We need a solenoid directional control valve for builders of presses and clamping machines who still switch everything with relays. It reverses one cylinder or motor: four ways, two positions, and it must return to the same position whenever the power goes. Plan on 100,000 a year. It bolts to the ISO 4401-03 (NG6) pattern on their manifolds with four M5 screws from above. Stations sit side by side at 50 mm pitch, so it has to fit that. Keep it under 160 mm long, 100 mm high and 1.6 kg.

Pressure and work lines run at 350 bar, and the tank line can reach 160 bar. Flow is up to 60 L/min of ordinary mineral oil, filtered to 25 microns. Leakage to tank should stay under 0.1 L/min at 350 bar with oil at 32 mm²/s. The supply is 120 V, 60 Hz straight from a relay contact. It sags by 10% on bad days, and some customers leave the valve energised all shift.

The electricians bring 18 AWG, 600 V wires in 1/2 NPT conduit, from either end of the valve, to screw terminals with a proper earth. They want to see whether voltage is reaching the valve without opening anything. The machines get hosed down, so IP65. A burnt coil has to be replaceable without losing oil or undoing the supply wires. A fitter also needs to shift the valve by hand with a thin tool and no power, with at most 80 N while the tank line is below 10 bar.

**Design reasoning**

**1. What decides the design**

- The magnet must beat the return spring and the flow force with a hot coil at 108 V.
- Both spool ends and the solenoid see tank pressure, up to 160 bar.
- The 50 mm pitch limits width. The manifold face limits how far the solenoid may hang down.
- Coil, oil circuit and supply wires must come apart independently.

**2. One solenoid, one spring, armature in oil**

A second solenoid could do the return stroke, but not after a power failure. It would also make the valve about 196 mm long, since the solenoid end reaches 98.2 mm from the middle. A spring does the job inside the end plug.

A dry solenoid needs a sealed push pin. At 160 bar a 4 mm pin is pushed out with 12.6 mm² x 16 MPa = 201 N, several times what a magnet this size pulls at the start. So the armature runs in oil inside a pressure tube. No sliding seal loads the spool.

The spool axis is 22 mm above the manifold. The coil's largest radius is 20.7 mm, which leaves 1.3 mm under it; an axis at 20 mm would foul.

**3. Chambers and spool**

Five chambers lie at 8.5 mm pitch in the order T, B, P, A, T, centred between ports A and B. At rest P feeds A and B drains. The 4 mm stroke reverses this.

The spool is 12 mm with 7 mm waists. Its annulus is 75 mm², so 60 L/min runs at 13 m/s. A 10 mm spool with the same waist has 40 mm² and 25 m/s, which adds a second throttle about as narrow as the 7 mm ports.

The lands are 3.6 mm wide in 5 mm work chambers. All ports are therefore briefly open at mid-stroke, which softens the shift. At either end an open edge is 2.7 mm wide and a shut edge laps by 1.3 mm.

Spool and bore are matched to 0.008 mm on diameter. A 0.4 mm groove in each lap evens the side pressure and leaves 0.9 mm of sealing length. With a 4 micron gap at 350 bar, π·d·h³·p/(12·µ·L) gives 0.017 L/min per edge. Two edges are shut, and a spool lying to one side leaks 2.5 times as much: 0.08 L/min. Above 8.4 microns on diameter it would pass 0.1 L/min, so the matching tolerance and the bore's swelling at 350 bar have to be worked out before release.

**4. Spring against magnet**

The spring has 1.2 mm wire and four active coils, about 3.2 N/mm. It gives 17.7 N at rest and 30.5 N shifted.

The worst point is 2.7 mm into the stroke, where one path shuts and the other is open 1.4 mm (53 mm²). The spring gives 17.7 + 2.7 x 3.2 = 26 N. The jet adds ρQ²·cos 69°/(0.61·A) = 10 N, and the second edge about 1 N, so the magnet needs 37 N. The estimated pull there, hot at 108 V, is 38 N. That is a thin margin: it leaves 1 N for friction, which isn't worked out yet. Before release the coil or the spring has to change until the pull covers friction too; then it needs a bench test.

**5. AC coil and its iron**

A DC coil behind a rectifier would survive a stuck spool, but it has no surge of current while the gap is open, just when the pull is weakest. The AC coil takes an estimated 1.5 A at the start and 0.41 A held. The price is that a blocked spool burns it, which can start a fire beside oil. No valve may ship before a time-lag fuse for each one, in the relay panel, is named on the nameplate and proven to open before the coil burns, wherever the spool blocks, and to hold at the fastest cycling.

- **Turns:** 1,250 turns give a peak flux of 120/(4.44 x 60 x 1,250) = 0.36 mWb, or 1.5 T in the 237 mm² pole, behind the shading ring's groove. With 1,000 turns it would be 1.9 T, too much for this steel.
- **Flux path:** core, armature and tube end are 430 stainless, which is magnetic and weldable. The tube round the working gap is 304, so flux must cross the gap.
- **Hum:** a copper ring in the pole face delays part of the flux, so the pull never falls to zero.
- **Tube:** 22 mm outside, 18 mm inside. At 160 bar the hoop stress is 16 x (11² + 9²)/(11² - 9²) = 81 MPa, about 40% of the yield of annealed 304.
- **Core thread:** pressure on the 22 mm seal gives 6.1 kN on 4.3 mm of M20 x 1, about 48 MPa in shear.

**6. Wiring stays on the body**

A terminal box on the coil would mean undoing the supply for every coil change. Here the box is screwed to the body, and the coil plugs into it with two pins as it slides onto the tube. Two sprung contacts press on the pins. A rubber grommet seals them and stays in the box. One plastic nut holds the coil.

Both box ends have a 1/2 NPT entry. Its axis is 20.5 mm above the coil's top, so the coil slides out under a fitting up to 40 mm across. With box and entries 5 mm lower only 30 mm would pass, and liquid-tight fittings can be wider. The boss over the coil clears it by 6 mm. A neon lamp with a series resistor sits across the contacts under a clear lid.

**7. Hand override**

A 6 mm brass pin in the tube's end pushes the armature; any tool thinner than the pin can follow it in. Its inner head keeps it in.

**8. Making it at 100,000 a year**

- **Body:** ductile iron, sand cast round one core that forms chambers and tank gallery; then milled, bored and honed. Drilled passages would need plugs. The edges of A and B are machined, because cast edges can't time the spool.
- **Spool:** 100Cr6, turned, hardened and ground, with sharp land edges.
- **Core, tube end, armature, push and override pins, end plug, sleeves:** turned from bar, with lead-ins at threads and seals. The armature is also slotted, ground and nickel plated.
- **Tube:** cut from drawn tube, welded to the tube end, then both reamed in line.
- **Yoke:** wound from electrical strip, bonded, slit and bored.
- **Coil casing and terminal box:** BMC, which stands the coil's heat; moulded round the wound coil and round the lid inserts.
- **Bobbin, block, lid, nut, plugs:** injection moulded.
- **Contacts, strap, retainers, shading ring, nameplate:** stamped, each from one thickness.
- **Coil pins and return spring:** the pins are headed from brass wire and tinned; the spring is coiled from spring steel.
- **Grommet and gaskets:** moulded rubber and die-cut sponge.
- **Bought:** O-rings, screws, washers, inserts, lamp and resistor.

**9. Assembly**

1. Weld tube to tube end and ream. Fit override pin and armature. Stake the shading ring into the core and weld the core on.
2. Slide a matched spool into the body. Add a retainer, then screw in the solenoid tube with its push pin and O-ring.
3. From the other end add retainer, spring and end plug.
4. Press the pins into the bobbin, wind it, solder its leads to the pins, set it in the yoke and mould the casing.
5. Fit contacts, lamp and resistor to the terminal block while it is open on all sides. Snap the grommet into the box, and screw block and box to the body on the gasket.
6. Slide on the coil with an O-ring at each end and tighten the nut.
7. Test, close the lid, fit the conduit plugs, and add the port O-rings.

**10. Check against the brief**

| Target | Verdict |
|---|---|
| ISO 4401-03, M5 from above | met; 7 mm ports |
| 50 mm pitch | met; 46 mm wide |
| 160 mm long, 100 mm high | met; 145.5 and 93 mm |
| 1.6 kg | met; 1.45 kg |
| Returns when power goes | to be tested, above all after a long hold under pressure with oil filtered to only 25 microns, when a spool can stick; the spring gives 22 N where the return path shuts, against about 11 N of flow force |
| 350 bar in P, A, B | to be tested; the cast body needs proof and fatigue tests |
| 160 bar in tank line | to be tested, welds above all; 81 MPa calculated in the tube, 48 MPa in the core's thread |
| 60 L/min at 108 V, hot | not shown; about 37 N plus friction needed, 38 N estimated; coil or spring to be changed, then tested |
| Leakage under 0.1 L/min | 0.08 L/min calculated at exactly 8 microns; tolerance and swelling to be worked out, then tested |
| Energised all shift | to be tested; about 29 W of heat, from which the winding's temperature has to be worked out and its wire's insulation class chosen |
| 1/2 NPT from either end, earth | entries and earth terminal met; wiring to be tested, as the wires bend tightly |
| Voltage visible from outside | to be tested; the lamp stands beside the nameplate's window, so its light is seen at a slant. It shows voltage, not spool position |
| IP65 | to be tested |
| Coil change without oil or supply wires | met with conduit at the spring end; at the solenoid end only if the fitting is at most 40 mm across, as the coil slides out under it; the buyer's widest fitting is still to be asked |
| Override under 80 N at 10 bar | 28 N of pressure + 37 N of spring and flow force = 65 N, plus seal friction; to be tested |

Protection from a blocked spool is missed so far: no fuse is chosen, and the model's nameplate names none. Its rating has to be worked out from the current and the time to burn with the spool blocked at several points. The hardest is close to the end of the stroke, where the current is little above 0.41 A.

Weak spots:

- At 160 bar in the tank line the override needs over 450 N, so it is for low tank pressure only.
- Thin, hot oil leaks more than the figure above.
- The supply wires bend on about 4 mm beside the box wall, which is tight, and those from the solenoid end need pliers. This stays open: if the buyer's wires may not bend so far, box or terminal block must give them more room.

design.py (build123d, millimetres) builds the pieces and their assembly, and ends with product, the parts list, where each made piece names the folder of its shop programs. Its other words: bodies: what moves as one, the first standing still; joins: how the copies of a body hold; joints: a tree, each at 0 in the pose drawn; after: joints that move first; stops: copies that meet at the end of a range; followers: pushed along until they touch; springs: their two ends; order: each copy with the way it comes from, and how far; show: about six seconds of the product at work; stands: false if it is held, hung or bolted down; mounted: what a wall, door or bench holds; along: threaded on before the wire is fixed; part_of: the larger machine; in_place: wound, tied or threaded where it sits; yearly: how many are made in a year; spec: the ratings, loads, sizes and flows of such a product; harnesses: wires and cables with their ends, holds and runs, cut to length. Part 1 of 2:

FILE: design.py
"""Solenoid directional control valve: NG6, four ways, two positions, spring return, 120 V AC, with terminal box."""
from math import atan, cos, degrees, radians, sin, tan

from build123d import *


DRAFT = 0.5
ON = (Align.CENTER, Align.CENTER, Align.MIN)
UNDER = (Align.CENTER, Align.CENTER, Align.MAX)

# Body; its origin is the middle of the mounting face
BODY_L, BODY_W, BODY_H = 68, 46, 45
END, AXIS_Z = BODY_L / 2, 22
RECESS_L, RECESS_H, RECESS_Z, RECESS_DEPTH = 23.5, 22.5, 27.5, 1.5
BOLT_X, BOLT_D, BOLT_SINK_D, BOLT_SEAT = 20.25, 5.5, 9.5, 38  # ISO 4401-03 (NG6) mounting face
BOLTS = [(-BOLT_X, 16.25), (BOLT_X, 15.5), (BOLT_X, -15.5), (-BOLT_X, -16.25)]
PORTS = {"P": (-1.25, 10.4), "A": (7.55, 0), "B": (-9.95, 0), "T": (-1.25, -10.4)}  # ISO 4401-03, the solenoid at the A end
PORT_D, PORT_DEPTH = 7, {"P": 14, "A": 12, "B": 12, "T": 11}
DRILL_POINT = PORT_D / 2 * tan(radians(20))
PORT_SEAL_D, PORT_SEAL_DEPTH = 12.5, 1.4  # for P9 O-rings
BORE_D, BORE_HALF, BORE_X = 12, 21.8, -1.2  # honed bore, centred between ports A and B
CHAMBER_D, CHAMBER_W, CHAMBER_PITCH, CORE_R = 18, 4.5, 8.5, 1.5  # chambers T, B, P, A, T
WORK_D, WORK_DROP = 23, 2  # chambers A and B are wider toward their ports
EDGE_D, EDGE_W, EDGE_STOCK = 15, 5, 0.75  # machined metering edges of A and B
ARCH_H, GALLERY_IN, GALLERY_OUT, GALLERY_W, GALLERY_SWEEP = 15.8, 13, 17.5, 7.5, 145  # tank gallery
THREAD_D, THREAD_PITCH, TAP_DEPTH, SHANK_L = 20, 1, 9.5, 8  # M20 x 1 at both ends
GLAND_D, GLAND_L, GLAND_LEAD, NECK_D = 22, 3, 0.55, 18  # for P18 O-rings
VENT_D, VENT_R = 2, 8.2  # joins each end room to tank
BOX_SCREWS, BOX_TAP_DEPTH = [(-6, 14.2), (6, -14.2)], 8.5  # M4
PEG_AT, PEG_D, PEG_L, PEG_HOLE_D, PEG_HOLE_L = (-17.5, -10), 4, 3, 4.2, 3.5  # from the axis; keeps the coil from turning

# Spool, spring and end plug
STROKE = 4
SPOOL_D, SPOOL_X = BORE_D - 0.008, BORE_X + STROKE / 2  # matched to its bore
RETAINER_D, RETAINER_FLATS, RETAINER_HOLE, RETAINER_T = 13, 9.7, 6.6, 1
SHOULDER = END - SHANK_L - RETAINER_T - SPOOL_X
LEAD_L, LEAD_H = 0.5, 0.15  # leads the spool into its bore
STEM_D, STEM_L = 6, STROKE + 1.5  # a retainer that stays on its seat is still on the stem
WAIST_D, WAIST_R, LAND_W, GUIDE_FROM = 7, 1, 3.6, 19
RAMP_L = 2.5  # the jet to tank leaves along this ramp, which offsets the flow force
LAND_IN, LAND_OUT = CHAMBER_PITCH - LAND_W / 2, CHAMBER_PITCH + LAND_W / 2
WAISTS = [(-LAND_IN, LAND_IN), (LAND_OUT, GUIDE_FROM), (-GUIDE_FROM, -LAND_OUT)]
LAP = (STROKE + LAND_W - EDGE_W) / 2  # of a shut edge
BALANCE_W, BALANCE_D = 0.4, 11.4  # a groove in the middle of each lap evens out the side pressure
BALANCE_AT = [LAND_IN + LAP / 2, LAND_OUT - LAP / 2]
SPRING_D, SPRING_WIRE, SPRING_COILS = 13, 1.2, 4
SPRING_FREE, SPRING_L = 20.5, 15  # 17.7 N at rest, 30.5 N shifted
SPRING_X = SPOOL_X - SHOULDER - RETAINER_T
PLUG_AF, PLUG_HEAD, POCKET_D = 27, 9, 14
PLUG_CHAMFER = [(PLUG_HEAD, 13), (PLUG_HEAD - 2, 16.5)]
POCKET_FLOOR = SPRING_L - SPRING_X - END

# Solenoid tube; lengths count from the body's end face
FLANGE_D, FLANGE_FLATS, FLANGE_T = 30, 27, 3
TUBE_D, TUBE_BORE, TUBE_FROM, TUBE_TO = 22, 18, 18, 32  # not magnetic round the working gap; the tube end's magnetic sleeve goes on from there
ROUGH_BORE, FLOOR_R, REAM_TO, WELD_SINK = 17.6, 0.8, -1, 0.4  # the bore is reamed once tube and sleeve are welded
CORE_D, SPIGOT_D = TUBE_D - 0.05, TUBE_BORE - 0.05
POLE, CORE_HOLE = 22, 4.5
STEM_ROOM_D, STEM_ROOM_TO = 11, -2.5
SHADE_D, SHADE_BORE, SHADE_T, SHADE_DEPTH = 14.6, 11.4, 1, 1.4
STAKES, STAKE_L, STAKE_W = 3, 0.5, 1.5
ARMATURE_D, ARMATURE_L, ARMATURE_EDGE = 17.84, 21, 0.3  # pulled in, it still lies in the yoke's far wall
NICKEL_UM = 50  # hard and not magnetic: the armature's bearing skin, and its residual gap at the pole
SLOT_W, SLOT_WEB = 1.5, 5  # two slots pass the oil and break eddy currents
FLOAT = 0.3  # behind the armature, so that the retainer alone sets the spool's rest
PUSH_D, PUSH_FROM = 4, SPOOL_X + SHOULDER + STEM_L - END
PUSH_L = POLE + STROKE - PUSH_FROM
OVERRIDE_BORE, OVERRIDE_D, OVERRIDE_L = 6, 5.94, 15.2
OVERRIDE_HEAD_D, OVERRIDE_HEAD_T, DIMPLE_D = 8, 1.5, 3
OVERRIDE_GROOVE_D, OVERRIDE_GROOVE_W, OVERRIDE_GROOVE_AT = 3.6, 2, 11.5
TUBE_END_X = POLE + STROKE + ARMATURE_L + FLOAT + OVERRIDE_HEAD_T
NUT_PITCH, NUT_THREAD_FROM, NUT_THREAD_TO = 1.5, 3, 11.4  # M22 x 1.5, from the tube end's inner face
NOSE_D, TUBE_END_L = 11, 15.4

# Coil; its origin is on the axis at the body's end face
COIL_L, COIL_W, COIL_H, COIL_BORE = 45.5, 45, 32, TUBE_D + 0.2
COIL_CORNER, COIL_EDGE, HUMP_BLEND = 4, 0.8, 3
HUMP = [(0, 20.7), (15, 20.5), (COIL_L, 18.4)]  # the same underneath
BLOCK_L, BLOCK_TOP, BLOCK_LEAN = 15.5, 32, 5
BLOCK_FOOT_W, BLOCK_TOP_W = 27.4, 19
PANEL_W, PANEL_H, PANEL_Z, PANEL_DEPTH = 15, 6.5, 26.5, 0.3
NUT_L, NUT_D, NUT_AF, HEX_FROM = 18, 29.6, 26.5, 8.5
COLLAR_D, COLLAR_T, NUT_END_T, NUT_TURN = 35, 3.2, 2.5, 13

# Inside the coil
FLANGE_ROOM_D, BLOCK_RELIEF = FLANGE_D + 0.4, 0.3  # the coil seats on the body, clear of the core's flange and of the box
COIL_SEAL_D, COIL_SEAL_DEPTH = 26.8, 1.6  # for an S22 O-ring
NUT_SEAL = 2.8  # cone that presses a second one on both tube and casing
YOKE_FROM, YOKE_L, YOKE_W, YOKE_H = 6, 38.1, 41.6, 28.6
YOKE_BUILD, YOKE_CORNER, YOKE_SLIT = 3.5, 4.2, 2
BARREL_D, WINDING_D, CHEEK_D, CHEEK_DRAFT = 24.1, 33.1, 33.8, 1.5
FRONT_CHEEK, REAR_CHEEK, YOKE_KEY_L = 2, 1, 2
TURNS, WIRE_D = 1250, 0.28
BOBBIN_PLAY = 0.1  # at each end of the yoke's window
BOBBIN_L = YOKE_L - 2 * (YOKE_BUILD + BOBBIN_PLAY)
BOBBIN_X = YOKE_FROM + (YOKE_L - BOBBIN_L) / 2
PIN_D, PIN_L, PIN_OUT = 2.5, 26, 13.5
PIN_Y, PIN_Z = 3.6, 28
EAR_W, EAR_T, EAR_TOP, PIN_BOSS_D, PIN_BOSS_L = 13, 1, 30.5, 4.6, 2.5
DUCT_W, DUCT_DEPTH, DUCT_TO = 1.2, 0.85, 25  # a duct for each lead runs up the ear, and leaves room to wrap the pin's tail
DUCTS = [(-PIN_Y, BARREL_D / 2), (PIN_Y, WINDING_D / 2 - 1)]  # place, and radius where it begins: the start at the barrel, the finish at the top layer

# Terminal box; its origin is the middle of the body's top
BOX_H, WING_L, NECK_W = 41.5, 30, 26.6
BOX_WALL, BOX_FLOOR, POST_INSIDE = 4, 3, 5.7  # the rim carries the lid's gasket all round
SCOOP_Y, SCOOP_R = 15.75, 5.25
LID_SCREW_X, LID_SCREW_Y, POST_R, POST_L, POST_TIP = 30.3, 12.5, 3.5, 15, 4
LID_SCREWS = [(i * LID_SCREW_X, j * LID_SCREW_Y) for i in (-1, 1) for j in (-1, 1)]
BOSS_END, BOSS_BACK, BOSS_R, BOSS_TOP = 47.3, 35, 14.5, 45
LABEL_X, LABEL_L, LABEL_W, LABEL_DEPTH = -39.5, 3.6, 12.6, 0.2
CONDUIT_D, CONDUIT_PITCH, CONDUIT_TAPER, CONDUIT_Z = 21.22, 1.814, 1 / 16, 29.5  # 1/2 NPT (ASME B1.20.1), at its mouth; the coil slides out under a 40 mm fitting
MOUTH_D, MOUTH_DEPTH = 23.2, 2.2
CONDUIT_L, WIRE_WAY_D, WIRE_WAY_TO = 15.5, 18.3, 26.2  # through the wall; a fitting goes in 8.1 by hand and 5.4 more by wrench
LUG_X, LUG_Y, LUG_W, LUG_H = 29.9, -19.8, 6.2, 11
LUG_HOLE_D, LUG_HOLE_DEPTH = 3.6, 8.5
KEY_X, KEY_W = 33.2, 2.6
PIN_HOLE_D, GROMMET_ROOM, GROMMET_SEAT, SUMP_X, SUMP_FLOOR = 4.6, 7.6, 1.7, 27.3, 1.8  # for the grommet round the coil's pins
GROMMET_W, GROMMET_T, GROMMET_BORE, GROMMET_STEM_D, GROMMET_STEM_L, BARB_D, BARB_L = 6, 2.5, 2.25, 4.8, 2.65, 5.6, 1.5
PAD_L, PAD_W, PAD_R = 26, 43, 3  # gasket under the box
GASKET_T, GASKET_SEAT = 2, 1.35
LID_END, LID_T, LID_LIP = 34.5, 2.5, 1
SKIRT_T, SKIRT_H, SKIRT_PLAY = 1.2, 3, 0.25  # with the lip, it makes the gasket's groove
RIB_L, RIB_T, RIB_H, RIB_PITCH = 52, 1.3, 5, 5  # keep the lid down on its gasket between the screws
PLATE_T, SCREW_HOLE_D = 1, 3.3
WINDOW, WINDOW_R = [(12.9, -3.2), (12.9, -10.6), (20.2, -6.9)], 0.6
CAP_D, CAP_T, CAP_AF, CAP_TURN = 22.6, 1, 10, 14
CAP_L, CAP_SOCKET, CAP_RING_IN, CAP_RING_OUT = 7, 6, 6.9, 8.4
CAP_MAKE_UP = 1.2  # it seats this far past hand-tight

# Terminals
TB_L, TB_W, TB_H, TB_WALL = 25, 17, 14, 2
FOOT_R, FIN_W, FIN_TO = 4.3, 2.2, 27
BARRIER_X, BARRIER_T, BARRIER_H = -1.2, 1.6, 5
SLEEVE_D, SLEEVE_BORE, SLEEVE_HEAD_D, SLEEVE_HEAD_T = 6, 4.3, 8.5, 1
SLEEVE_L = SLEEVE_HEAD_T + TB_WALL + BOX_FLOOR - 0.04  # its head nips block and box, then the screw clamps metal on metal
BOX_HOLE_D = SLEEVE_D + 0.1
WASHER_BORE, WASHER_D, WASHER_T = 4.1, 7.6, 0.9  # DIN 127 B, M4
CLAMP_W, CLAMP_T, CLAMP_GROOVE_X = 7, 1, 2.4
INSERT_D, INSERT_L, SCREW_ROOM = 4, 5, 7.2
LIVE_X, LIVE_Y = 3.6, 4.8
TERMINALS = [(LIVE_X, -LIVE_Y), (LIVE_X, LIVE_Y), (BOX_SCREWS[0][0], 0)]  # line, neutral, earth
STRIP_T, CONTACT_W, CONTACT_R, CONTACT_TOE = 0.6, 3.4, 1.2, 3.5  # the contacts toe in toward the pins, in degrees
CONTACT_SEATS = [Location((x, y), -CONTACT_TOE * y / LIVE_Y) for x, y in TERMINALS[:2]]
FIX_X, FIX_D, FIX_HOLE_D, FIX_PILOT_D = 6.3, 2.2, 2.4, 1.8  # a screw of its own holds each contact while it is wired
CONTACT_KNEE, CONTACT_TIP, TIP_ANGLE = 20, 3.5, 30
CONTACT_BITE, CONTACT_FREE = 0.3, 3  # mm and degrees; together the coil's pin bends the contact by 0.7, with 5 N
CONTACT_RUN = TB_L / 2 - LIVE_X + CONTACT_R + STRIP_T / 2
CONTACT_DROP = BODY_H + BOX_FLOOR + TB_H - (AXIS_Z + PIN_Z + PIN_D / 2 - CONTACT_BITE)
STRAP_W, STRAP_R, STRAP_TAIL = 7, 0.6, 3.5
TAG_X, TAG_Y, TAG_W, EYE_Z, EYE_D = 6.9, 4.6, 3, 3.4, 0.8  # solder tag for the lamp, on the contact's fixed head
LAMP_X, LAMP_Z, LAMP_D, LAMP_L, LAMP_WALL, LAMP_STAY = 17, 8, 4, 10, 1.1, 5
LAMP_LEAD_R, LAMP_SLOT_W, LAMP_SLOT_TURN = 1.55, 1, 98  # the lamp drops in with its leads formed, each through a slot in the tube
LAMP_SLOTS = [Location((LAMP_X, 0, LAMP_Z), side * LAMP_SLOT_TURN) for side in (-1, 1)]  # line, neutral
CRADLE_R, CRADLE_END, CRADLE_W, CRADLE_H, CRADLE_FLOOR = 5.5, 5.2, 3, 5, 1  # at each slot; one takes the resistor, the other the neutral lead
RESISTOR_D, RESISTOR_L = 1.8, 3.4

# Wiring
COIL_AMPS, LAMP_AMPS = 0.41, 0.001  # the coil takes 1.5 A until the armature seats
START_Z, FINISH_Z, TAPE_Z = 12, 15.6, 21  # above the coil's axis: where each lead leaves the winding, and where it is taped
LAMP_LOOP = 2.6  # under the lamp's base, clear of the contacts' feet


def turned(*profile):
    """A round piece about X, from its (x, radius) outline."""
    with BuildPart() as piece:
        with BuildSketch():
            Polygon(*profile, align=None)
        revolve(axis=Axis.X)
    return piece.part


def rod(d, x0, x1, bore=0):
    return turned((x0, bore / 2), (x1, bore / 2), (x1, d / 2), (x0, d / 2))


def oil_ways():
    """The cored rooms of the body, about the middle of its bore."""
    mean, thick, tank = (GALLERY_IN + GALLERY_OUT) / 2, GALLERY_OUT - GALLERY_IN, 2 * CHAMBER_PITCH
    with BuildPart() as ways:
        with BuildLine(Plane.XZ) as arch:
            FilletPolyline((-tank, 0), (-tank, ARCH_H), (tank, ARCH_H), (tank, 0), radius=4.5)
        with BuildSketch():
            with Locations((-tank, 0)):
                RectangleRounded(CHAMBER_W - 0.2, GALLERY_W + 3, CORE_R)
        sweep(path=arch.wire())
        with BuildPart() as leg:  # from the arch round to port T
            with BuildSketch(Plane.YZ):
                SlotArc(Edge.make_circle(mean, start_angle=90, end_angle=90 + GALLERY_SWEEP), thick)
            extrude(amount=GALLERY_W / 2, both=True)
            fillet(leg.faces().filter_by(Axis.X).edges(), CORE_R)
        for k in range(-2, 3):
            half, d, drop = (EDGE_W / 2 - EDGE_STOCK, WORK_D, WORK_DROP) if k % 2 else (CHAMBER_W / 2, CHAMBER_D, 0)
            with BuildPart() as chamber:
                with BuildSketch(Plane.YZ.offset(k * CHAMBER_PITCH)) as face:
                    with Locations((0, -drop)):
                        Circle(d / 2)
                    if k == 0:  # lobe down to port P
                        SlotCenterPoint((PORTS["P"][1] / 2, (PORT_DEPTH["P"] - AXIS_Z) / 2), (0, 0), PORT_D + 2)
                        fillet([v for v in face.vertices() if v.X > 0 and abs(Vector(v).length - CHAMBER_D / 2) < 0.01], 3)
                extrude(amount=half, both=True)
                fillet(chamber.faces().filter_by(Axis.X).edges(), CORE_R)
    return ways.part


def side_recess(stock=0):
    with BuildPart() as recess:
        with BuildSketch(Plane.XZ.offset(BODY_W / 2 - RECESS_DEPTH)):
            with Locations((0, RECESS_Z)):
                RectangleRounded(RECESS_L, RECESS_H, 1.2)
        extrude(amount=RECESS_DEPTH + stock, taper=-10)
    return recess.part


def make_body():
    with BuildPart() as body:
        Box(BODY_L, BODY_W, BODY_H, align=ON)
        chamfer(body.edges(), 0.3)
        add(side_recess(), mode=Mode.SUBTRACT)
        with Locations((BORE_X, 0, AXIS_Z)):
            add(oil_ways(), mode=Mode.SUBTRACT)
            add(rod(BORE_D, -BORE_HALF, BORE_HALF), mode=Mode.SUBTRACT)
            for x in (-CHAMBER_PITCH, CHAMBER_PITCH):
                add(rod(EDGE_D, x - EDGE_W / 2, x + EDGE_W / 2), mode=Mode.SUBTRACT)
        for side in (1, -1):
            depth = END - BORE_HALF - side * BORE_X
            with Locations(Plane((side * END, 0, AXIS_Z), x_dir=(0, 0, 1), z_dir=(side, 0, 0))):
                CounterBoreHole(THREAD_D / 2, GLAND_D / 2, GLAND_L, TAP_DEPTH)
                Hole((THREAD_D - THREAD_PITCH) / 2, depth)
                Cone(GLAND_D / 2, GLAND_D / 2 + GLAND_LEAD, GLAND_LEAD / tan(radians(30)), align=UNDER, mode=Mode.SUBTRACT)
                with Locations((VENT_R, 0)):
                    Hole(VENT_D / 2, depth + 4)
        with Locations((END, PEG_AT[0], AXIS_Z + PEG_AT[1])):
            add(rod(PEG_HOLE_D, -PEG_HOLE_L, 0), mode=Mode.SUBTRACT)
        for name, (x, y) in PORTS.items():
            with Locations(Plane((x, y, 0), z_dir=(0, 0, -1))):
                CounterBoreHole(PORT_D / 2, PORT_SEAL_D / 2, PORT_SEAL_DEPTH, PORT_DEPTH[name])
                with Locations((0, 0, -PORT_DEPTH[name])):
                    Cone(0, PORT_D / 2, DRILL_POINT, align=UNDER, mode=Mode.SUBTRACT)
        with Locations(*[(x, y, BODY_H) for x, y in BOLTS]):
            CounterBoreHole(BOLT_D / 2, BOLT_SINK_D / 2, BODY_H - BOLT_SEAT)
        with Locations(*[(x, y, BODY_H) for x, y in BOX_SCREWS]):
            Hole(2, BOX_TAP_DEPTH)
            Hole(1.65, BOX_TAP_DEPTH + 1.2)
    return body.part


def make_spool():
    with BuildPart() as spool:
        with BuildSketch() as half:
            Rectangle(2 * (SHOULDER + STEM_L), STEM_D / 2, align=(Align.CENTER, Align.MIN))
            chamfer(half.vertices().group_by(Axis.Y)[-1], 0.4)
            Rectangle(2 * SHOULDER, SPOOL_D / 2 - LEAD_H, align=(Align.CENTER, Align.MIN))
            with Locations((0, SPOOL_D / 2 - LEAD_H)):
                Trapezoid(2 * SHOULDER, LEAD_H, degrees(atan(LEAD_H / LEAD_L)), align=(Align.CENTER, Align.MIN))
            for a, b in WAISTS:
                with Locations(((a + b) / 2, WAIST_D / 2)):
                    RectangleRounded(b - a, SPOOL_D, WAIST_R, align=(Align.CENTER, Align.MIN), mode=Mode.SUBTRACT)
            for side in (-1, 1):
                Polygon(*[(side * GUIDE_FROM, SPOOL_D / 2), (side * (GUIDE_FROM - RAMP_L), WAIST_D / 2), (side * GUIDE_FROM, WAIST_D / 2)][::side], align=None)
            with Locations(*[(side * x, BALANCE_D / 2) for x in BALANCE_AT for side in (-1, 1)]):
                Rectangle(BALANCE_W, 1, align=(Align.CENTER, Align.MIN), mode=Mode.SUBTRACT)
        revolve(axis=Axis.X)
    return spool.part


def make_retainer():
    with BuildPart() as retainer:
        with BuildSketch() as outline:
            Circle(RETAINER_D / 2)
            Rectangle(RETAINER_FLATS, 2 * RETAINER_D, mode=Mode.INTERSECT)  # oil passes the flats
            fillet(outline.vertices(), 0.6)
            Circle(RETAINER_HOLE / 2, mode=Mode.SUBTRACT)
        extrude(amount=RETAINER_T)
    return retainer.part


def make_spring():
    with BuildPart() as spring:
        Cylinder(SPRING_D / 2, SPRING_L, align=ON)
        Hole(SPRING_D / 2 - SPRING_WIRE)
    return spring.part


def threaded_shank():
    """What screws into either end of the body."""
    r = THREAD_D / 2
    return turned((-SHANK_L, 0), (-SHANK_L, r - 0.7), (0.7 - SHANK_L, r), (-GLAND_L, r), (-GLAND_L, NECK_D / 2), (0, NECK_D / 2), (0, 0))


def make_end_plug():
    with BuildPart() as plug:
        with BuildSketch(Plane.YZ):
            RegularPolygon(PLUG_AF / 2, 6, major_radius=False)
        extrude(amount=PLUG_HEAD)
        add(turned((0, 0), (PLUG_HEAD, 0), *PLUG_CHAMFER, (0, PLUG_AF)), mode=Mode.INTERSECT)
        add(threaded_shank())
        add(rod(POCKET_D, -SHANK_L, POCKET_FLOOR), mode=Mode.SUBTRACT)
    return plug.part


def make_core(staked=True):
    with BuildPart() as core:
        with BuildSketch(Plane.YZ):
            Circle(FLANGE_D / 2)
            Rectangle(FLANGE_FLATS, 2 * FLANGE_D, mode=Mode.INTERSECT)
        extrude(amount=FLANGE_T)
        add(threaded_shank())
        add(rod(CORE_D, FLANGE_T, TUBE_FROM))
        chamfer(core.edges().group_by(Axis.X)[-1], WELD_SINK)
        add(rod(SPIGOT_D, TUBE_FROM, POLE))
        for d, to in ((STEM_ROOM_D, STEM_ROOM_TO), (CORE_HOLE, POLE)):
            add(rod(d, -SHANK_L, to), mode=Mode.SUBTRACT)
        add(rod(SHADE_D, POLE - SHADE_DEPTH, POLE, SHADE_BORE), mode=Mode.SUBTRACT)
        if staked:  # lugs, driven over the shading ring from dents beside the groove
            with Locations(Plane.YZ.offset(POLE)), PolarLocations(SHADE_D / 2, STAKES):
                Box(2 * STAKE_L, STAKE_W, SHADE_DEPTH - SHADE_T, align=UNDER)
                with Locations((STAKE_L, 0)):
                    Box(STAKE_L, STAKE_W, SHADE_DEPTH - SHADE_T, align=UNDER, mode=Mode.SUBTRACT)
    return core.part


def make_shading_ring():
    with BuildPart() as ring:
        Cylinder((SHADE_D + 0.06) / 2, SHADE_T, align=ON)
        Hole((SHADE_BORE + 0.1) / 2)
    return ring.part


def make_tube():
    return rod(TUBE_D, 0, TUBE_TO - TUBE_FROM, TUBE_BORE)


def make_tube_end():
    r, seat, bore = TUBE_D / 2, TUBE_TO - TUBE_END_X, OVERRIDE_BORE / 2
    with BuildPart() as end:
        add(turned((seat, 0), (seat, r - WELD_SINK), (seat + WELD_SINK, r), (NUT_THREAD_TO - 1, r), (NUT_THREAD_TO, r - 1), (NUT_THREAD_TO, NOSE_D / 2),
                   (TUBE_END_L - 0.3, NOSE_D / 2), (TUBE_END_L, NOSE_D / 2 - 0.3), (TUBE_END_L, 0)))
        add(rod(ROUGH_BORE, seat, 0), mode=Mode.SUBTRACT)
        fillet(end.edges().filter_by(GeomType.CIRCLE).filter_by_position(Axis.X, -0.1, 0.1), FLOOR_R)
        add(rod(TUBE_BORE, seat, REAM_TO), mode=Mode.SUBTRACT)
        add(turned((0, 0), (0, bore + 0.4), (0.7, bore), (TUBE_END_L, bore), (TUBE_END_L, 0)), mode=Mode.SUBTRACT)
    return end.part


def make_armature():
    with BuildPart() as armature:
        add(rod(ARMATURE_D, 0, ARMATURE_L))
        chamfer(armature.edges().filter_by(GeomType.CIRCLE), ARMATURE_EDGE)
        with Locations(*[Rot(a, 0, 0) * Pos(0, SLOT_WEB / 2) for a in (0, 180)]):
            Box(ARMATURE_L, ARMATURE_D, SLOT_W, align=(Align.MIN, Align.MIN, Align.CENTER), mode=Mode.SUBTRACT)
    return armature.part


def make_push_pin():
    with BuildPart() as pin:
        add(rod(PUSH_D, 0, PUSH_L))
        chamfer(pin.edges().filter_by(GeomType.CIRCLE), 0.3)
    return pin.part


def make_override_pin():
    with BuildPart() as pin:
        add(rod(OVERRIDE_D, 0, OVERRIDE_L))
        chamfer(pin.edges().filter_by(GeomType.CIRCLE).sort_by(Axis.X)[-1], 0.3)
        add(rod(OVERRIDE_HEAD_D, -OVERRIDE_HEAD_T, 0))
        add(rod(OVERRIDE_HEAD_D, OVERRIDE_GROOVE_AT - OVERRIDE_GROOVE_W / 2, OVERRIDE_GROOVE_AT + OVERRIDE_GROOVE_W / 2, OVERRIDE_GROOVE_D), mode=Mode.SUBTRACT)
        add(turned((OVERRIDE_L, 0), (OVERRIDE_L, DIMPLE_D / 2), (OVERRIDE_L - DIMPLE_D / 2, 0)), mode=Mode.SUBTRACT)
    return pin.part


def make_yoke(bored=True):
    """A wound ring; the slit over each bore stops eddy currents round the tube."""
    with BuildPart() as yoke:
        with BuildSketch():
            RectangleRounded(YOKE_L, YOKE_W, YOKE_CORNER)
            offset(amount=-YOKE_BUILD, mode=Mode.SUBTRACT)
        extrude(amount=YOKE_H / 2, both=True)
        with Locations((0, 0, COIL_BORE / 2 - 1)):
            Box(YOKE_L, YOKE_SLIT, YOKE_H, align=ON, mode=Mode.SUBTRACT)
        if bored:
            add(rod(COIL_BORE, -YOKE_L, YOKE_L), mode=Mode.SUBTRACT)
    return yoke.part


def make_winding(d=WINDING_D):
    flare, end = (d - BARREL_D) / 2 * tan(radians(CHEEK_DRAFT)), BOBBIN_L - REAR_CHEEK
    return turned((FRONT_CHEEK, BARREL_D / 2), (end, BARREL_D / 2), (end + flare, d / 2), (FRONT_CHEEK - flare, d / 2))


def make_bobbin():
    waist = COIL_BORE / 2 + BOBBIN_L / 2 * tan(radians(DRAFT))
    with BuildPart() as bobbin:
        with BuildSketch(Plane.YZ) as ear:
            Rectangle(EAR_W, EAR_TOP, align=(Align.CENTER, Align.MIN))
            fillet(ear.vertices().group_by(Axis.Y)[-1], 2.4)
        extrude(amount=EAR_T)
        add(rod(CHEEK_D, 0, BOBBIN_L))
        add(make_winding(CHEEK_D), mode=Mode.SUBTRACT)
        with BuildSketch():
            Rectangle(EAR_T + DUCT_DEPTH, EAR_W, align=(Align.MIN, Align.CENTER))
        extrude(amount=DUCT_TO)
        for y, r in DUCTS:  # they keep the start clear of the turns, and both leads out of the casing's flow
            with BuildSketch(Plane.YZ.offset(EAR_T)):
                with Locations((y, 0)):
                    Trapezoid(DUCT_W, DUCT_TO, 90 + DRAFT, align=(Align.CENTER, Align.MIN))
                Circle(r, mode=Mode.SUBTRACT)
            extrude(amount=FRONT_CHEEK, mode=Mode.SUBTRACT)
        with Locations((0, 0, BARREL_D / 2)):  # key in the yoke's slit
            Box(YOKE_KEY_L, YOKE_SLIT, (CHEEK_D - BARREL_D) / 2, align=(Align.MAX, Align.CENTER, Align.MIN))
        add(turned((0, 0), (0, waist), (BOBBIN_L / 2, COIL_BORE / 2), (BOBBIN_L, waist), (BOBBIN_L, 0)), mode=Mode.SUBTRACT)
        with Locations((0, -PIN_Y, PIN_Z), (0, PIN_Y, PIN_Z)):
            add(rod(PIN_BOSS_D, -PIN_BOSS_L, 0))
            add(rod(PIN_D - 0.02, -PIN_BOSS_L, EAR_T), mode=Mode.SUBTRACT)
    return bobbin.part


def make_coil_pin():
    return turned((0, 0), (0, PIN_D / 2 - 0.5), (1, PIN_D / 2), (PIN_L, PIN_D / 2), (PIN_L, 0))


def coil_insert():
    """Yoke, wound bobbin, tape against the yoke's legs, pins and taped leads, as they stand in the casing's mould."""
    with BuildPart() as insert:
        with Locations((YOKE_FROM + YOKE_L / 2, 0, 0)):
            add(make_yoke())
            Box(YOKE_L - YOKE_BUILD, YOKE_W - YOKE_BUILD, 12)
        add(rod(WINDING_D, YOKE_FROM + YOKE_BUILD, YOKE_FROM + YOKE_L - YOKE_BUILD))
        add(rod(BARREL_D, BOBBIN_X - YOKE_KEY_L, BOBBIN_X))
        with Locations((BOBBIN_X, 0), (BOBBIN_X + BOBBIN_L, 0)):
            add(rod(CHEEK_D, -BOBBIN_PLAY, BOBBIN_PLAY))
        with Locations(*[(BOBBIN_X, y, 0) for y, _ in DUCTS]):
            Box(EAR_T + DUCT_DEPTH, DUCT_W + 0.2, PIN_Z, align=(Align.MIN, Align.CENTER, Align.MIN))
        add(rod(COIL_BORE, 0, COIL_L), mode=Mode.SUBTRACT)
        with Locations((BOBBIN_X, 0, 0)):
            add(make_bobbin())
        with Locations((-PIN_OUT, -PIN_Y, PIN_Z), (-PIN_OUT, PIN_Y, PIN_Z)):
            add(make_coil_pin())
    return insert.part


def make_coil_casing():
    front = Plane((BLOCK_L, 0, COIL_H / 2), x_dir=(0, 1, 0), z_dir=(cos(radians(BLOCK_LEAN)), 0, sin(radians(BLOCK_LEAN))))
    with BuildPart() as block:
        with BuildSketch(Plane.YZ):
            Polygon((-BLOCK_FOOT_W / 2, COIL_H / 2 - 1), (BLOCK_FOOT_W / 2, COIL_H / 2 - 1), (BLOCK_TOP_W / 2, BLOCK_TOP), (-BLOCK_TOP_W / 2, BLOCK_TOP), align=None)
        extrude(amount=BLOCK_L + 1, taper=DRAFT)
        split(bisect_by=front, keep=Keep.BOTTOM)
        fillet([e for e in block.edges() if e.center().X > 1 and e.center().Z > COIL_H / 2], 1.2)
        with BuildSketch(front):
            with Locations((0, PANEL_Z - COIL_H / 2)):
                RectangleRounded(PANEL_W, PANEL_H, 0.8)
        extrude(amount=-PANEL_DEPTH, taper=15, mode=Mode.SUBTRACT)
    with BuildPart() as casing:
        with BuildSketch(Plane.YZ):
            Rectangle(COIL_W, COIL_H)
        extrude(amount=COIL_L, taper=DRAFT)
        fillet(casing.edges().group_by(Axis.X)[-1].filter_by(Axis.Z), COIL_CORNER)
        add(turned((0, 0), *HUMP, (COIL_L, 0)))
        fillet(casing.edges().filter_by(GeomType.BSPLINE).filter_by_position(Axis.Y, -COIL_W / 3, COIL_W / 3), HUMP_BLEND)
        rim = [e for e in casing.edges() if e.center().X > COIL_L - 0.01 or (e.center().X > 1 and abs(e.center().Y) > 0.4 * COIL_W)]
        fillet([e for e in rim if abs(e.center().Z) > COIL_H / 3], COIL_EDGE)
        add(block.part)
        fillet(casing.edges(Select.NEW).filter_by_position(Axis.X, 0.5, COIL_L), COIL_EDGE)
        with Locations((0, 0, BODY_H - AXIS_Z - 0.5)):
            Box(2 * BLOCK_RELIEF, COIL_W, BLOCK_TOP, align=ON, mode=Mode.SUBTRACT)
        with Locations((0, *PEG_AT)):
            add(turned((0, 0), (0, PEG_D / 2), (-PEG_L, PEG_D / 2 - 0.05), (-PEG_L, 0)))
        add(rod(FLANGE_ROOM_D, 0, FLANGE_T + 0.2), mode=Mode.SUBTRACT)
        add(rod(COIL_SEAL_D, 0, FLANGE_T + COIL_SEAL_DEPTH), mode=Mode.SUBTRACT)
        add(rod(COIL_BORE, 0, COIL_L), mode=Mode.SUBTRACT)
        add(coil_insert(), mode=Mode.SUBTRACT)
    return casing.part


def make_coil_nut():
    r, lean, plain = NUT_D / 2, tan(radians(DRAFT + 0.2)), NUT_THREAD_FROM + TUBE_END_X - COIL_L
    with BuildPart() as flats:
        add(rod(COLLAR_D, HEX_FROM, NUT_L))
        with BuildSketch(Plane.YZ.offset(HEX_FROM)):
            RegularPolygon(NUT_AF / 2, 6, major_radius=False, rotation=30)
        extrude(amount=NUT_L - HEX_FROM, taper=1, mode=Mode.SUBTRACT)
    with BuildPart() as nut:
        with BuildSketch() as half:
            Polygon((0, 0), (0, COLLAR_D / 2), (COLLAR_T, COLLAR_D / 2 - 0.1), (COLLAR_T, r), (NUT_L, r - (NUT_L - COLLAR_T) * lean), (NUT_L, 0), align=None)
            fillet([v for v in half.vertices() if abs(v.X - COLLAR_T) < 0.01], 0.8)
        revolve(axis=Axis.X)
        add(flats.part, mode=Mode.SUBTRACT)
        add(turned((0, 0), (0, TUBE_D / 2 + NUT_SEAL), (NUT_SEAL - 0.4, TUBE_D / 2 + 0.4), (plain, TUBE_D / 2 + 0.3), (plain, TUBE_D / 2),
                   (NUT_L - NUT_END_T, TUBE_D / 2), (NUT_L - NUT_END_T, NOSE_D / 2 + 0.3), (NUT_L, NOSE_D / 2 + 0.3), (NUT_L, 0)), mode=Mode.SUBTRACT)
    return nut.part


def box_plan(end, inset=0, post=0):
    """The box from above, or a line inside that: a cross whose corners are scooped out for the mounting screws."""
    with BuildSketch() as plan:
        RectangleRounded(WING_L - 2 * inset, BODY_W - 2 * inset, 1.2)
        Rectangle(2 * (end - inset), NECK_W - 2 * inset)
        Rectangle(2 * BOLT_X, 2 * SCOOP_Y)
        with GridLocations(2 * BOLT_X, 2 * SCOOP_Y, 2, 2):
            Circle(SCOOP_R + inset, mode=Mode.SUBTRACT)
        if post:
            for x, y in LID_SCREWS:
                SlotCenterPoint((2 * x, y), (x, y), 2 * post, mode=Mode.SUBTRACT)
        else:
            fillet([v for v in plan.vertices() if BOLT_X < abs(v.X) < LID_SCREW_X], 1)
    return plan.sketch


def rim_inside(inset=0):
    return box_plan(END, BOX_WALL + inset, POST_INSIDE + inset)


def box_room():
    with BuildPart() as room:
        with BuildSketch(Plane.XY.offset(BOX_H).rotated((180, 0, 0))):
            add(rim_inside())
        extrude(amount=BOX_H - SUMP_FLOOR, taper=DRAFT)
        with Locations((SUMP_X, 0, BOX_FLOOR)):
            Box(BODY_L, BODY_W, BOX_FLOOR, align=(Align.MAX, Align.CENTER, Align.MAX), mode=Mode.SUBTRACT)
    return room.part


def key_plan(play=0):
    with BuildSketch() as plan:
        with Locations((KEY_X + 2, 0)):
            SlotOverall(4 + 2 * play, KEY_W + 2 * play)
    return plan.sketch


def lug_plan():
    with BuildSketch() as plan:
        with Locations((LUG_X, -BODY_W / 2)):
            Rectangle(LUG_W, BODY_W / 2 - LID_SCREW_Y, align=(Align.CENTER, Align.MIN))
        chamfer(plan.vertices().group_by(Axis.Y)[0], 1.5)
    return plan.sketch


def conduit_boss():
    with BuildPart() as boss:
        with BuildSketch(Plane.YZ.offset(END)) as face:
            with Locations((0, CONDUIT_Z)):
                Circle(BOSS_R)
                Rectangle(NECK_W + 0.2, BOSS_TOP - CONDUIT_Z, align=(Align.CENTER, Align.MIN))
            fillet(face.vertices().group_by(Axis.Y)[-1], 0.8)
        extrude(amount=BOSS_END - END, taper=DRAFT)
        fillet(boss.edges().group_by(Axis.X)[-1], 0.5)
        with BuildSketch(Plane.XZ):  # room for the lid
            Polygon((END, BOX_H), (BOSS_BACK, BOX_H), (BOSS_BACK + 0.1, BOSS_TOP + 1), (END, BOSS_TOP + 1), align=None)
        extrude(amount=BOSS_R, both=True, mode=Mode.SUBTRACT)
    return boss.part


def conduit_r(depth):
    return (CONDUIT_D - CONDUIT_TAPER * depth) / 2


def conduit_entry():
    seat = BOSS_END - MOUTH_DEPTH
    return turned((WIRE_WAY_TO, 0), (WIRE_WAY_TO, WIRE_WAY_D / 2), (seat - CONDUIT_L, WIRE_WAY_D / 2), (seat - CONDUIT_L, conduit_r(CONDUIT_L)), (seat, conduit_r(0)),
                  (seat, MOUTH_D / 2 - 0.1), (BOSS_END, MOUTH_D / 2), (BOSS_END, 0))


def make_terminal_box():
    with BuildPart() as box:
        with BuildSketch(Plane.XY.offset(BOX_H).rotated((180, 0, 0))):
            add(box_plan(END + 1))
        extrude(amount=BOX_H, taper=DRAFT)
        Box(BODY_L, 2 * BODY_W, BOX_H, align=ON, mode=Mode.INTERSECT)
        with BuildSketch(Plane.XY.offset(LUG_H)):
            add(lug_plan())
        extrude(amount=-LUG_H, taper=DRAFT)
        with BuildSketch(Plane.YZ.offset(END)):  # over the lug the wall leans in, like its post
            Polygon((-NECK_W / 2 - 0.4, LUG_H), (-LID_SCREW_Y, LUG_H), (-LID_SCREW_Y, BOX_H), (-NECK_W / 2 - 0.1, BOX_H), align=None)
        extrude(amount=LUG_X - LUG_W / 2 - END)
        for x, y in LID_SCREWS:
            long = x > 0 > y  # this post runs down to the lug
            high, foot, head = (BOX_H - LUG_H, POST_R + 0.12, POST_R - 0.15) if long else (POST_L, POST_R - 0.2, POST_R - 0.05)
            with Locations((x, y, BOX_H)):
                Cone(foot, head, high, align=UNDER)
                Cylinder(INSERT_D / 2, INSERT_L, align=UNDER, mode=Mode.SUBTRACT)
            if not long:
                with Locations((x, y, BOX_H - high)):
                    Cone(0.3, foot, POST_TIP, align=UNDER)
        with Locations((LUG_X, LUG_Y, LUG_H)):
            Cone(LUG_HOLE_D / 2 - 0.1, LUG_HOLE_D / 2, LUG_HOLE_DEPTH, align=UNDER, mode=Mode.SUBTRACT)
        with PolarLocations(0, 2):
            add(conduit_boss())
            with Locations((0, 0, CONDUIT_Z)):
                add(conduit_entry(), mode=Mode.SUBTRACT)
        with BuildSketch(Plane.XY.offset(BOSS_TOP - LABEL_DEPTH)):  # panel for the thread's mark
            with Locations((LABEL_X, 0)):
                RectangleRounded(LABEL_L, LABEL_W, 0.4)
        extrude(amount=LABEL_DEPTH, taper=-15, mode=Mode.SUBTRACT)
        with BuildSketch(Plane.XY.offset(BOX_H)):  # key for lid and nameplate
            add(key_plan())
        extrude(amount=LID_T + PLATE_T - 0.2, taper=1)
        add(box_room(), mode=Mode.SUBTRACT)
        with BuildSketch():
            RectangleRounded(PAD_L + 0.2, PAD_W + 0.2, PAD_R)
        extrude(amount=GASKET_SEAT, mode=Mode.SUBTRACT)
        with Locations(*[(x, y, BOX_FLOOR) for x, y in BOX_SCREWS]):
            Hole(BOX_HOLE_D / 2, BOX_FLOOR)
        with BuildSketch(Plane((END, 0, AXIS_Z + PIN_Z - BODY_H), x_dir=(0, 1, 0), z_dir=(1, 0, 0))):
            SlotCenterToCenter(2 * PIN_Y, GROMMET_ROOM)
        extrude(amount=-GROMMET_SEAT, taper=1, mode=Mode.SUBTRACT)
        with Locations(*[(END, y, AXIS_Z + PIN_Z - BODY_H) for y in (-PIN_Y, PIN_Y)]):
            add(rod(PIN_HOLE_D, -BOX_WALL - 1, 0), mode=Mode.SUBTRACT)
    return box.part


def make_pin_grommet():
    """Its barbs keep it in the box's wall; its stems seal on the pins, and its pad on the coil."""
    stem, tip, bore = GROMMET_STEM_D / 2, -GROMMET_STEM_L - BARB_L, GROMMET_BORE / 2
    with BuildPart() as grommet:
        with BuildSketch(Plane.YZ):
            SlotCenterToCenter(2 * PIN_Y, GROMMET_W)
        extrude(amount=GROMMET_T)
        with Locations((0, -PIN_Y), (0, PIN_Y)):
            add(turned((0, 0), (0, stem), (-GROMMET_STEM_L, stem), (-GROMMET_STEM_L, BARB_D / 2), (tip, stem - 0.4), (tip, 0)))
            add(turned((tip, 0), (tip, bore), (GROMMET_T - 0.6, bore), (GROMMET_T, bore + 0.3), (GROMMET_T, 0)), mode=Mode.SUBTRACT)
    return grommet.part


def lid_plan():
    with BuildSketch() as plan:
        add(box_plan(LID_END))
        with Locations(*LID_SCREWS):
            Circle(POST_R)
            Circle(SCREW_HOLE_D / 2, mode=Mode.SUBTRACT)
        add(key_plan(0.2), mode=Mode.SUBTRACT)
    return plan.sketch


def gasket_seat(play=0):
    return box_plan(LID_END, LID_LIP + play, SCREW_HOLE_D / 2 + LID_LIP + play) - key_plan(0.2 + play)


def windows(play=0):
    with BuildSketch() as plan:
        with PolarLocations(0, 2):
            Polygon(*WINDOW, align=None)
        fillet(plan.vertices(), WINDOW_R)
    return offset(plan.sketch, -play) if play else plan.sketch


def make_lid():
    with BuildPart() as lid:
        with BuildSketch():
            add(lid_plan())
        extrude(amount=LID_T)
        with BuildSketch():
            add(gasket_seat())
        extrude(amount=GASKET_SEAT, mode=Mode.SUBTRACT)
        with BuildSketch(Plane.XY.offset(GASKET_SEAT)):
            with GridLocations(0, RIB_PITCH, 1, 2):
                Rectangle(RIB_L, RIB_T)
        extrude(amount=-RIB_H, taper=1)
        with BuildSketch(Plane.XY.offset(GASKET_SEAT)):
            add(rim_inside(SKIRT_PLAY))
            add(rim_inside(SKIRT_PLAY + SKIRT_T), mode=Mode.SUBTRACT)
        extrude(amount=-SKIRT_H)
        with BuildSketch(Plane.XY.offset(LID_T)):  # lenses in the nameplate's windows
            add(windows(0.2))
        extrude(amount=PLATE_T - 0.2)
    return lid.part


def make_nameplate():
    with BuildPart() as plate:
        with BuildSketch():
            add(lid_plan())
            add(windows(), mode=Mode.SUBTRACT)
        extrude(amount=PLATE_T)
    return plate.part


def make_lid_gasket():
    with BuildPart() as gasket:
        with BuildSketch():
            add(gasket_seat(0.05))
            add(rim_inside(0.15), mode=Mode.SUBTRACT)
        extrude(amount=GASKET_T)
    return gasket.part


def make_box_gasket():
    with BuildPart() as gasket:
        with BuildSketch():
            RectangleRounded(PAD_L, PAD_W, PAD_R)
            with Locations(*BOX_SCREWS):
                Circle(SLEEVE_D / 2, mode=Mode.SUBTRACT)
        extrude(amount=GASKET_T)
    return gasket.part


def make_conduit_plug():
    # Shuts an entry until it is wired
    tip = conduit_r(CAP_L - 0.8 - CAP_MAKE_UP)
    with BuildPart() as plug:
        add(turned((-CAP_L, 0), (-CAP_L, tip - 0.8), (0.8 - CAP_L, tip), (0, conduit_r(-CAP_MAKE_UP)), (0, CAP_D / 2), (CAP_T - 0.5, CAP_D / 2), (CAP_T, CAP_D / 2 - 0.7), (CAP_T, 0)))
        add(turned((-CAP_L, CAP_RING_IN - 0.15), (-1, CAP_RING_IN), (-1, CAP_RING_OUT - 0.15), (-CAP_L, CAP_RING_OUT)), mode=Mode.SUBTRACT)
        with BuildSketch(Plane.YZ.offset(CAP_T)):
            RegularPolygon(CAP_AF / 2 + 0.1, 6, major_radius=False)
        extrude(amount=-CAP_SOCKET, taper=1, mode=Mode.SUBTRACT)
    return plug.part


def make_terminal_block():
    posts = [(Pos(*at), INSERT_D, INSERT_D - 0.4) for at in TERMINALS] + [(seat * Pos(FIX_X, 0), FIX_PILOT_D, FIX_D) for seat in CONTACT_SEATS]  # place, hole, radius
    with BuildPart() as hollow:
        with BuildSketch():
            RectangleRounded(TB_L - 2 * TB_WALL, TB_W - 2 * TB_WALL, 1)
            Rectangle(TB_L, TB_WALL, mode=Mode.SUBTRACT)
        extrude(amount=TB_H - TB_WALL, taper=1)
        for place, _, r in posts:
            with Locations(place * Pos(0, 0, TB_H)):
                Cone(r, r + 0.2, SCREW_ROOM + 1.4, align=UNDER, mode=Mode.SUBTRACT)
    with BuildPart() as block:
        with BuildSketch():
            RectangleRounded(TB_L, TB_W, 1.5)
        extrude(amount=TB_H, taper=1)
        for to, high in ((LAMP_X + LAMP_STAY, TB_H + BARRIER_H), (FIN_TO, LAMP_Z)):  # fin between line and neutral
            with BuildSketch():
                with Locations((BARRIER_X, 0)):
                    Rectangle(to - BARRIER_X, FIN_W, align=(Align.MIN, Align.CENTER))
            extrude(amount=high, taper=DRAFT)
        with BuildSketch(Plane.XY.offset(TB_H)):  # barrier toward earth
            with Locations((BARRIER_X, 0)):
                Rectangle(BARRIER_T, TB_W - 0.6)
        extrude(amount=BARRIER_H, taper=1)
        with Locations((LAMP_X, 0, LAMP_Z)):  # the lamp stands on the fin in this tube, with a lead down each side
            Cone(LAMP_D / 2 + LAMP_WALL + 0.3, LAMP_D / 2 + LAMP_WALL + 0.15, TB_H + BARRIER_H - LAMP_Z, align=ON)
        for slot in LAMP_SLOTS:
            with BuildSketch(Plane(slot)):
                Rectangle(CRADLE_END, CRADLE_W, align=(Align.MIN, Align.CENTER))
            extrude(amount=CRADLE_H, taper=DRAFT)
            with BuildSketch(Plane(slot)):
                Rectangle(CRADLE_R, LAMP_SLOT_W, align=(Align.MIN, Align.CENTER))
            extrude(amount=TB_H, taper=-DRAFT, mode=Mode.SUBTRACT)
            with Locations(slot * Pos(CRADLE_R, 0, CRADLE_FLOOR)):
                Cone(RESISTOR_D / 2 + 0.05, RESISTOR_D / 2 + 0.1, CRADLE_H, align=ON, mode=Mode.SUBTRACT)
        with Locations((LAMP_X, 0, LAMP_Z)):
            Cone(LAMP_D / 2 + 0.05, LAMP_D / 2 + 0.15, TB_H + BARRIER_H - LAMP_Z, align=ON, mode=Mode.SUBTRACT)
        with BuildSketch():
            for x, y in BOX_SCREWS:
                SlotCenterPoint((x, y / 2), (x, y), 2 * FOOT_R)
            with Locations(*BOX_SCREWS):
                Circle(BOX_HOLE_D / 2, mode=Mode.SUBTRACT)
        extrude(amount=TB_WALL)
        add(hollow.part, mode=Mode.SUBTRACT)
        for place, hole, _ in posts:
            with Locations(place * Pos(0, 0, TB_H)):
                Cylinder(hole / 2, SCREW_ROOM, align=UNDER, mode=Mode.SUBTRACT)
    return block.part


def bent_strip(path, radius, width):
    """A strip along the corner points of its middle line, seen from the side."""
    with BuildPart() as strip:
        with BuildLine(Plane.XZ) as line:
            FilletPolyline(*path, radius=radius + STRIP_T / 2)
        with BuildSketch(Plane.YZ.offset(path[0][0])):
            with Locations((0, path[0][1])):
                Rectangle(width, STRIP_T)
        sweep(path=line.wire())
    return strip.part


TOP = STRIP_T / 2

CONTACT_PATH = [(0, TOP), (CONTACT_RUN, TOP), (CONTACT_RUN, TOP - CONTACT_DROP), (CONTACT_KNEE, TOP - CONTACT_DROP),
                (CONTACT_KNEE + CONTACT_TIP * cos(radians(TIP_ANGLE)), TOP - CONTACT_DROP + CONTACT_TIP * sin(radians(TIP_ANGLE)))]
TAG_PATH = [(0, TOP), (TAG_Y, TOP), (TAG_Y, EYE_Z)]
STRAP_RUN, STRAP_SPAN, STRAP_DROP = TB_W / 2 + STRAP_R + TOP, BOX_SCREWS[0][1], BOX_FLOOR + TB_H - SLEEVE_L
STRAP_PATH = [(-STRAP_TAIL, TOP), (STRAP_RUN, TOP), (STRAP_RUN, TOP - STRAP_DROP), (STRAP_SPAN + STRAP_TAIL, TOP - STRAP_DROP)]


def contact_head():
    half = CLAMP_W / 2
    with BuildSketch() as head:
        Polygon((-half, -half), (half, -half), (TB_L / 2 - LIVE_X - 0.5, -CONTACT_W / 2), (0, -CONTACT_W / 2), (0, 0), (-half, 0), align=None)
        mirror(about=Plane.XZ)
    return head.sketch


def contact_holes():
    with BuildSketch() as holes:
        Circle(SCREW_HOLE_D / 2)
        with Locations((FIX_X, 0)):
            Circle(FIX_HOLE_D / 2)
    return holes.sketch


def make_contact(side=-1):
    """The line contact; its solder tag stands on the outer side."""
    with BuildPart() as contact:
        add(bent_strip(CONTACT_PATH, CONTACT_R, CONTACT_W))
        extrude(contact_head(), STRIP_T, (0, 0, 1))
        with Locations(Location((TAG_X, 0), side * 90)):
            add(bent_strip(TAG_PATH, CONTACT_R, TAG_W))
        with Locations(Location((TAG_X, side * TAG_Y, EYE_Z), (90, 0, 0))):
            Cylinder(TAG_W / 2, STRIP_T)
            Hole(EYE_D / 2, STRIP_T)
        extrude(contact_holes(), STRIP_T, (0, 0, 1), mode=Mode.SUBTRACT)
    return contact.part


def make_neutral_contact():
    return make_contact(side=1)


def make_earth_strap():
    with BuildPart() as strap:
        add(bent_strip(STRAP_PATH, STRAP_R, STRAP_W))
        Hole(SCREW_HOLE_D / 2)
        with Locations((STRAP_SPAN, 0)):
            Hole(SLEEVE_BORE / 2)
    return strap.part


def make_sleeve():
    with BuildPart() as sleeve:
        add(rod(SLEEVE_HEAD_D, 0, SLEEVE_HEAD_T, SLEEVE_BORE))
        add(rod(SLEEVE_D, 0, SLEEVE_L, SLEEVE_BORE))
    return sleeve.part


def make_lamp():
    with BuildPart() as lamp:
        Cylinder(LAMP_D / 2, LAMP_L, align=ON)
        fillet(lamp.edges().sort_by(Axis.Z)[-1], 1.6)
    return lamp.part


def make_resistor():
    with BuildPart() as resistor:
        Cylinder(RESISTOR_D / 2, RESISTOR_L, align=ON)
        fillet(resistor.edges().filter_by(GeomType.CIRCLE), 0.3)
    return resistor.part


def make_o_ring(bore, cord):
    return Torus((bore + cord) / 2, cord / 2)


def make_screw(d, length):
    """Pan head with a cross recess, ISO 7045 and 7049."""
    head, high = {2.2: (4.2, 1.8), 3: (5.6, 2.4), 4: (8, 3.1)}[d]
    with BuildPart() as screw:
        Cylinder(head / 2, high, align=ON)
        fillet(screw.edges().sort_by(Axis.Z)[-1], high * 0.6)
        with BuildSketch(Plane.XY.offset(high)):
            Rectangle(d, d / 4)
            Rectangle(d / 4, d)
        extrude(amount=-high * 0.6, taper=10, mode=Mode.SUBTRACT)
        Cylinder(d / 2, length, align=UNDER)
    return screw.part


def make_box_washer():
    with BuildPart() as washer:
        Cylinder(WASHER_D / 2, WASHER_T, align=ON)
        Hole(WASHER_BORE / 2)
        with Locations(Location((WASHER_D / 2, 0, WASHER_T / 2), (30, 0, 0))):
            Box(WASHER_D / 2, 0.3, 4 * WASHER_T, mode=Mode.SUBTRACT)
    return washer.part


def make_terminal_washer():
    """Square clamp plate, with a groove for a wire on each side of the screw."""
    with BuildPart() as washer:
        with BuildSketch():
            RectangleRounded(CLAMP_W, CLAMP_W, 0.6)
        extrude(amount=CLAMP_T)
        Hole(1.55)
        with Locations(*[Location((side * CLAMP_GROOVE_X, 0, -0.4), 90) for side in (-1, 1)]):
            add(rod(1.4, -CLAMP_W, CLAMP_W), mode=Mode.SUBTRACT)
    return washer.part


def make_insert():
    with BuildPart() as insert:
        Cylinder(INSERT_D / 2, INSERT_L, align=UNDER)
        Hole(1.5)
    return insert.part


def on_axis(x, turn=(0, 0, 0)):
    return Location((x, 0, AXIS_Z), turn)


ALONG, BACK = (0, 90, 0), (0, -90, 0)
FLOOR_Z, RIM_Z = BODY_H + BOX_FLOOR, BODY_H + BOX_H
TERMINAL_Z = FLOOR_Z + TB_H
BOX_SEATS = [Location((*at, BODY_H + SLEEVE_L + under)) for at, under in zip(BOX_SCREWS, (STRIP_T, 0))]
TERMINAL_SEATS = [Location((*at, TERMINAL_Z + STRIP_T)) for at in TERMINALS]

if __name__ == "__main__":
    retainer, coil_pin, conduit_plug, insert = make_retainer(), make_coil_pin(), make_conduit_plug(), make_insert()
    port_ring, end_ring, coil_ring = make_o_ring(8.8, 1.9), make_o_ring(17.8, 2.4), make_o_ring(21.5, 2)
    m3_screw, box_screw, contact_screw = make_screw(3, 8), make_screw(4, 14), make_screw(FIX_D, 6.5)
    sleeve, box_washer, terminal_washer = make_sleeve(), make_box_washer(), make_terminal_washer()
    assembly = Compound(children=[
        Location() * make_body(),  # Body-1
        on_axis(SPOOL_X) * make_spool(),  # Spool-1
        on_axis(SPOOL_X - SHOULDER, BACK) * retainer,  # Retainer-1
        on_axis(SPOOL_X + SHOULDER, ALONG) * retainer,  # Retainer-2
        on_axis(SPRING_X, BACK) * make_spring(),  # Return spring-1
        on_axis(-END, (0, 0, 180)) * make_end_plug(),  # End plug-1
        *[on_axis(side * (END - GLAND_L / 2), ALONG) * end_ring for side in (-1, 1)],  # End O-ring
        *[Location((x, y, PORT_SEAL_DEPTH - 0.95)) * port_ring for x, y in PORTS.values()],  # Port O-ring
        on_axis(END) * make_core(),  # Fixed core-1
        on_axis(END + POLE - SHADE_DEPTH, ALONG) * make_shading_ring(),  # Shading ring-1
        on_axis(END + TUBE_FROM) * make_tube(),  # Pressure tube-1
        on_axis(END + TUBE_END_X) * make_tube_end(),  # Tube end-1
        on_axis(END + POLE + STROKE) * make_armature(),  # Armature-1
        on_axis(END + PUSH_FROM) * make_push_pin(),  # Push pin-1
        on_axis(END + TUBE_END_X) * make_override_pin(),  # Override pin-1
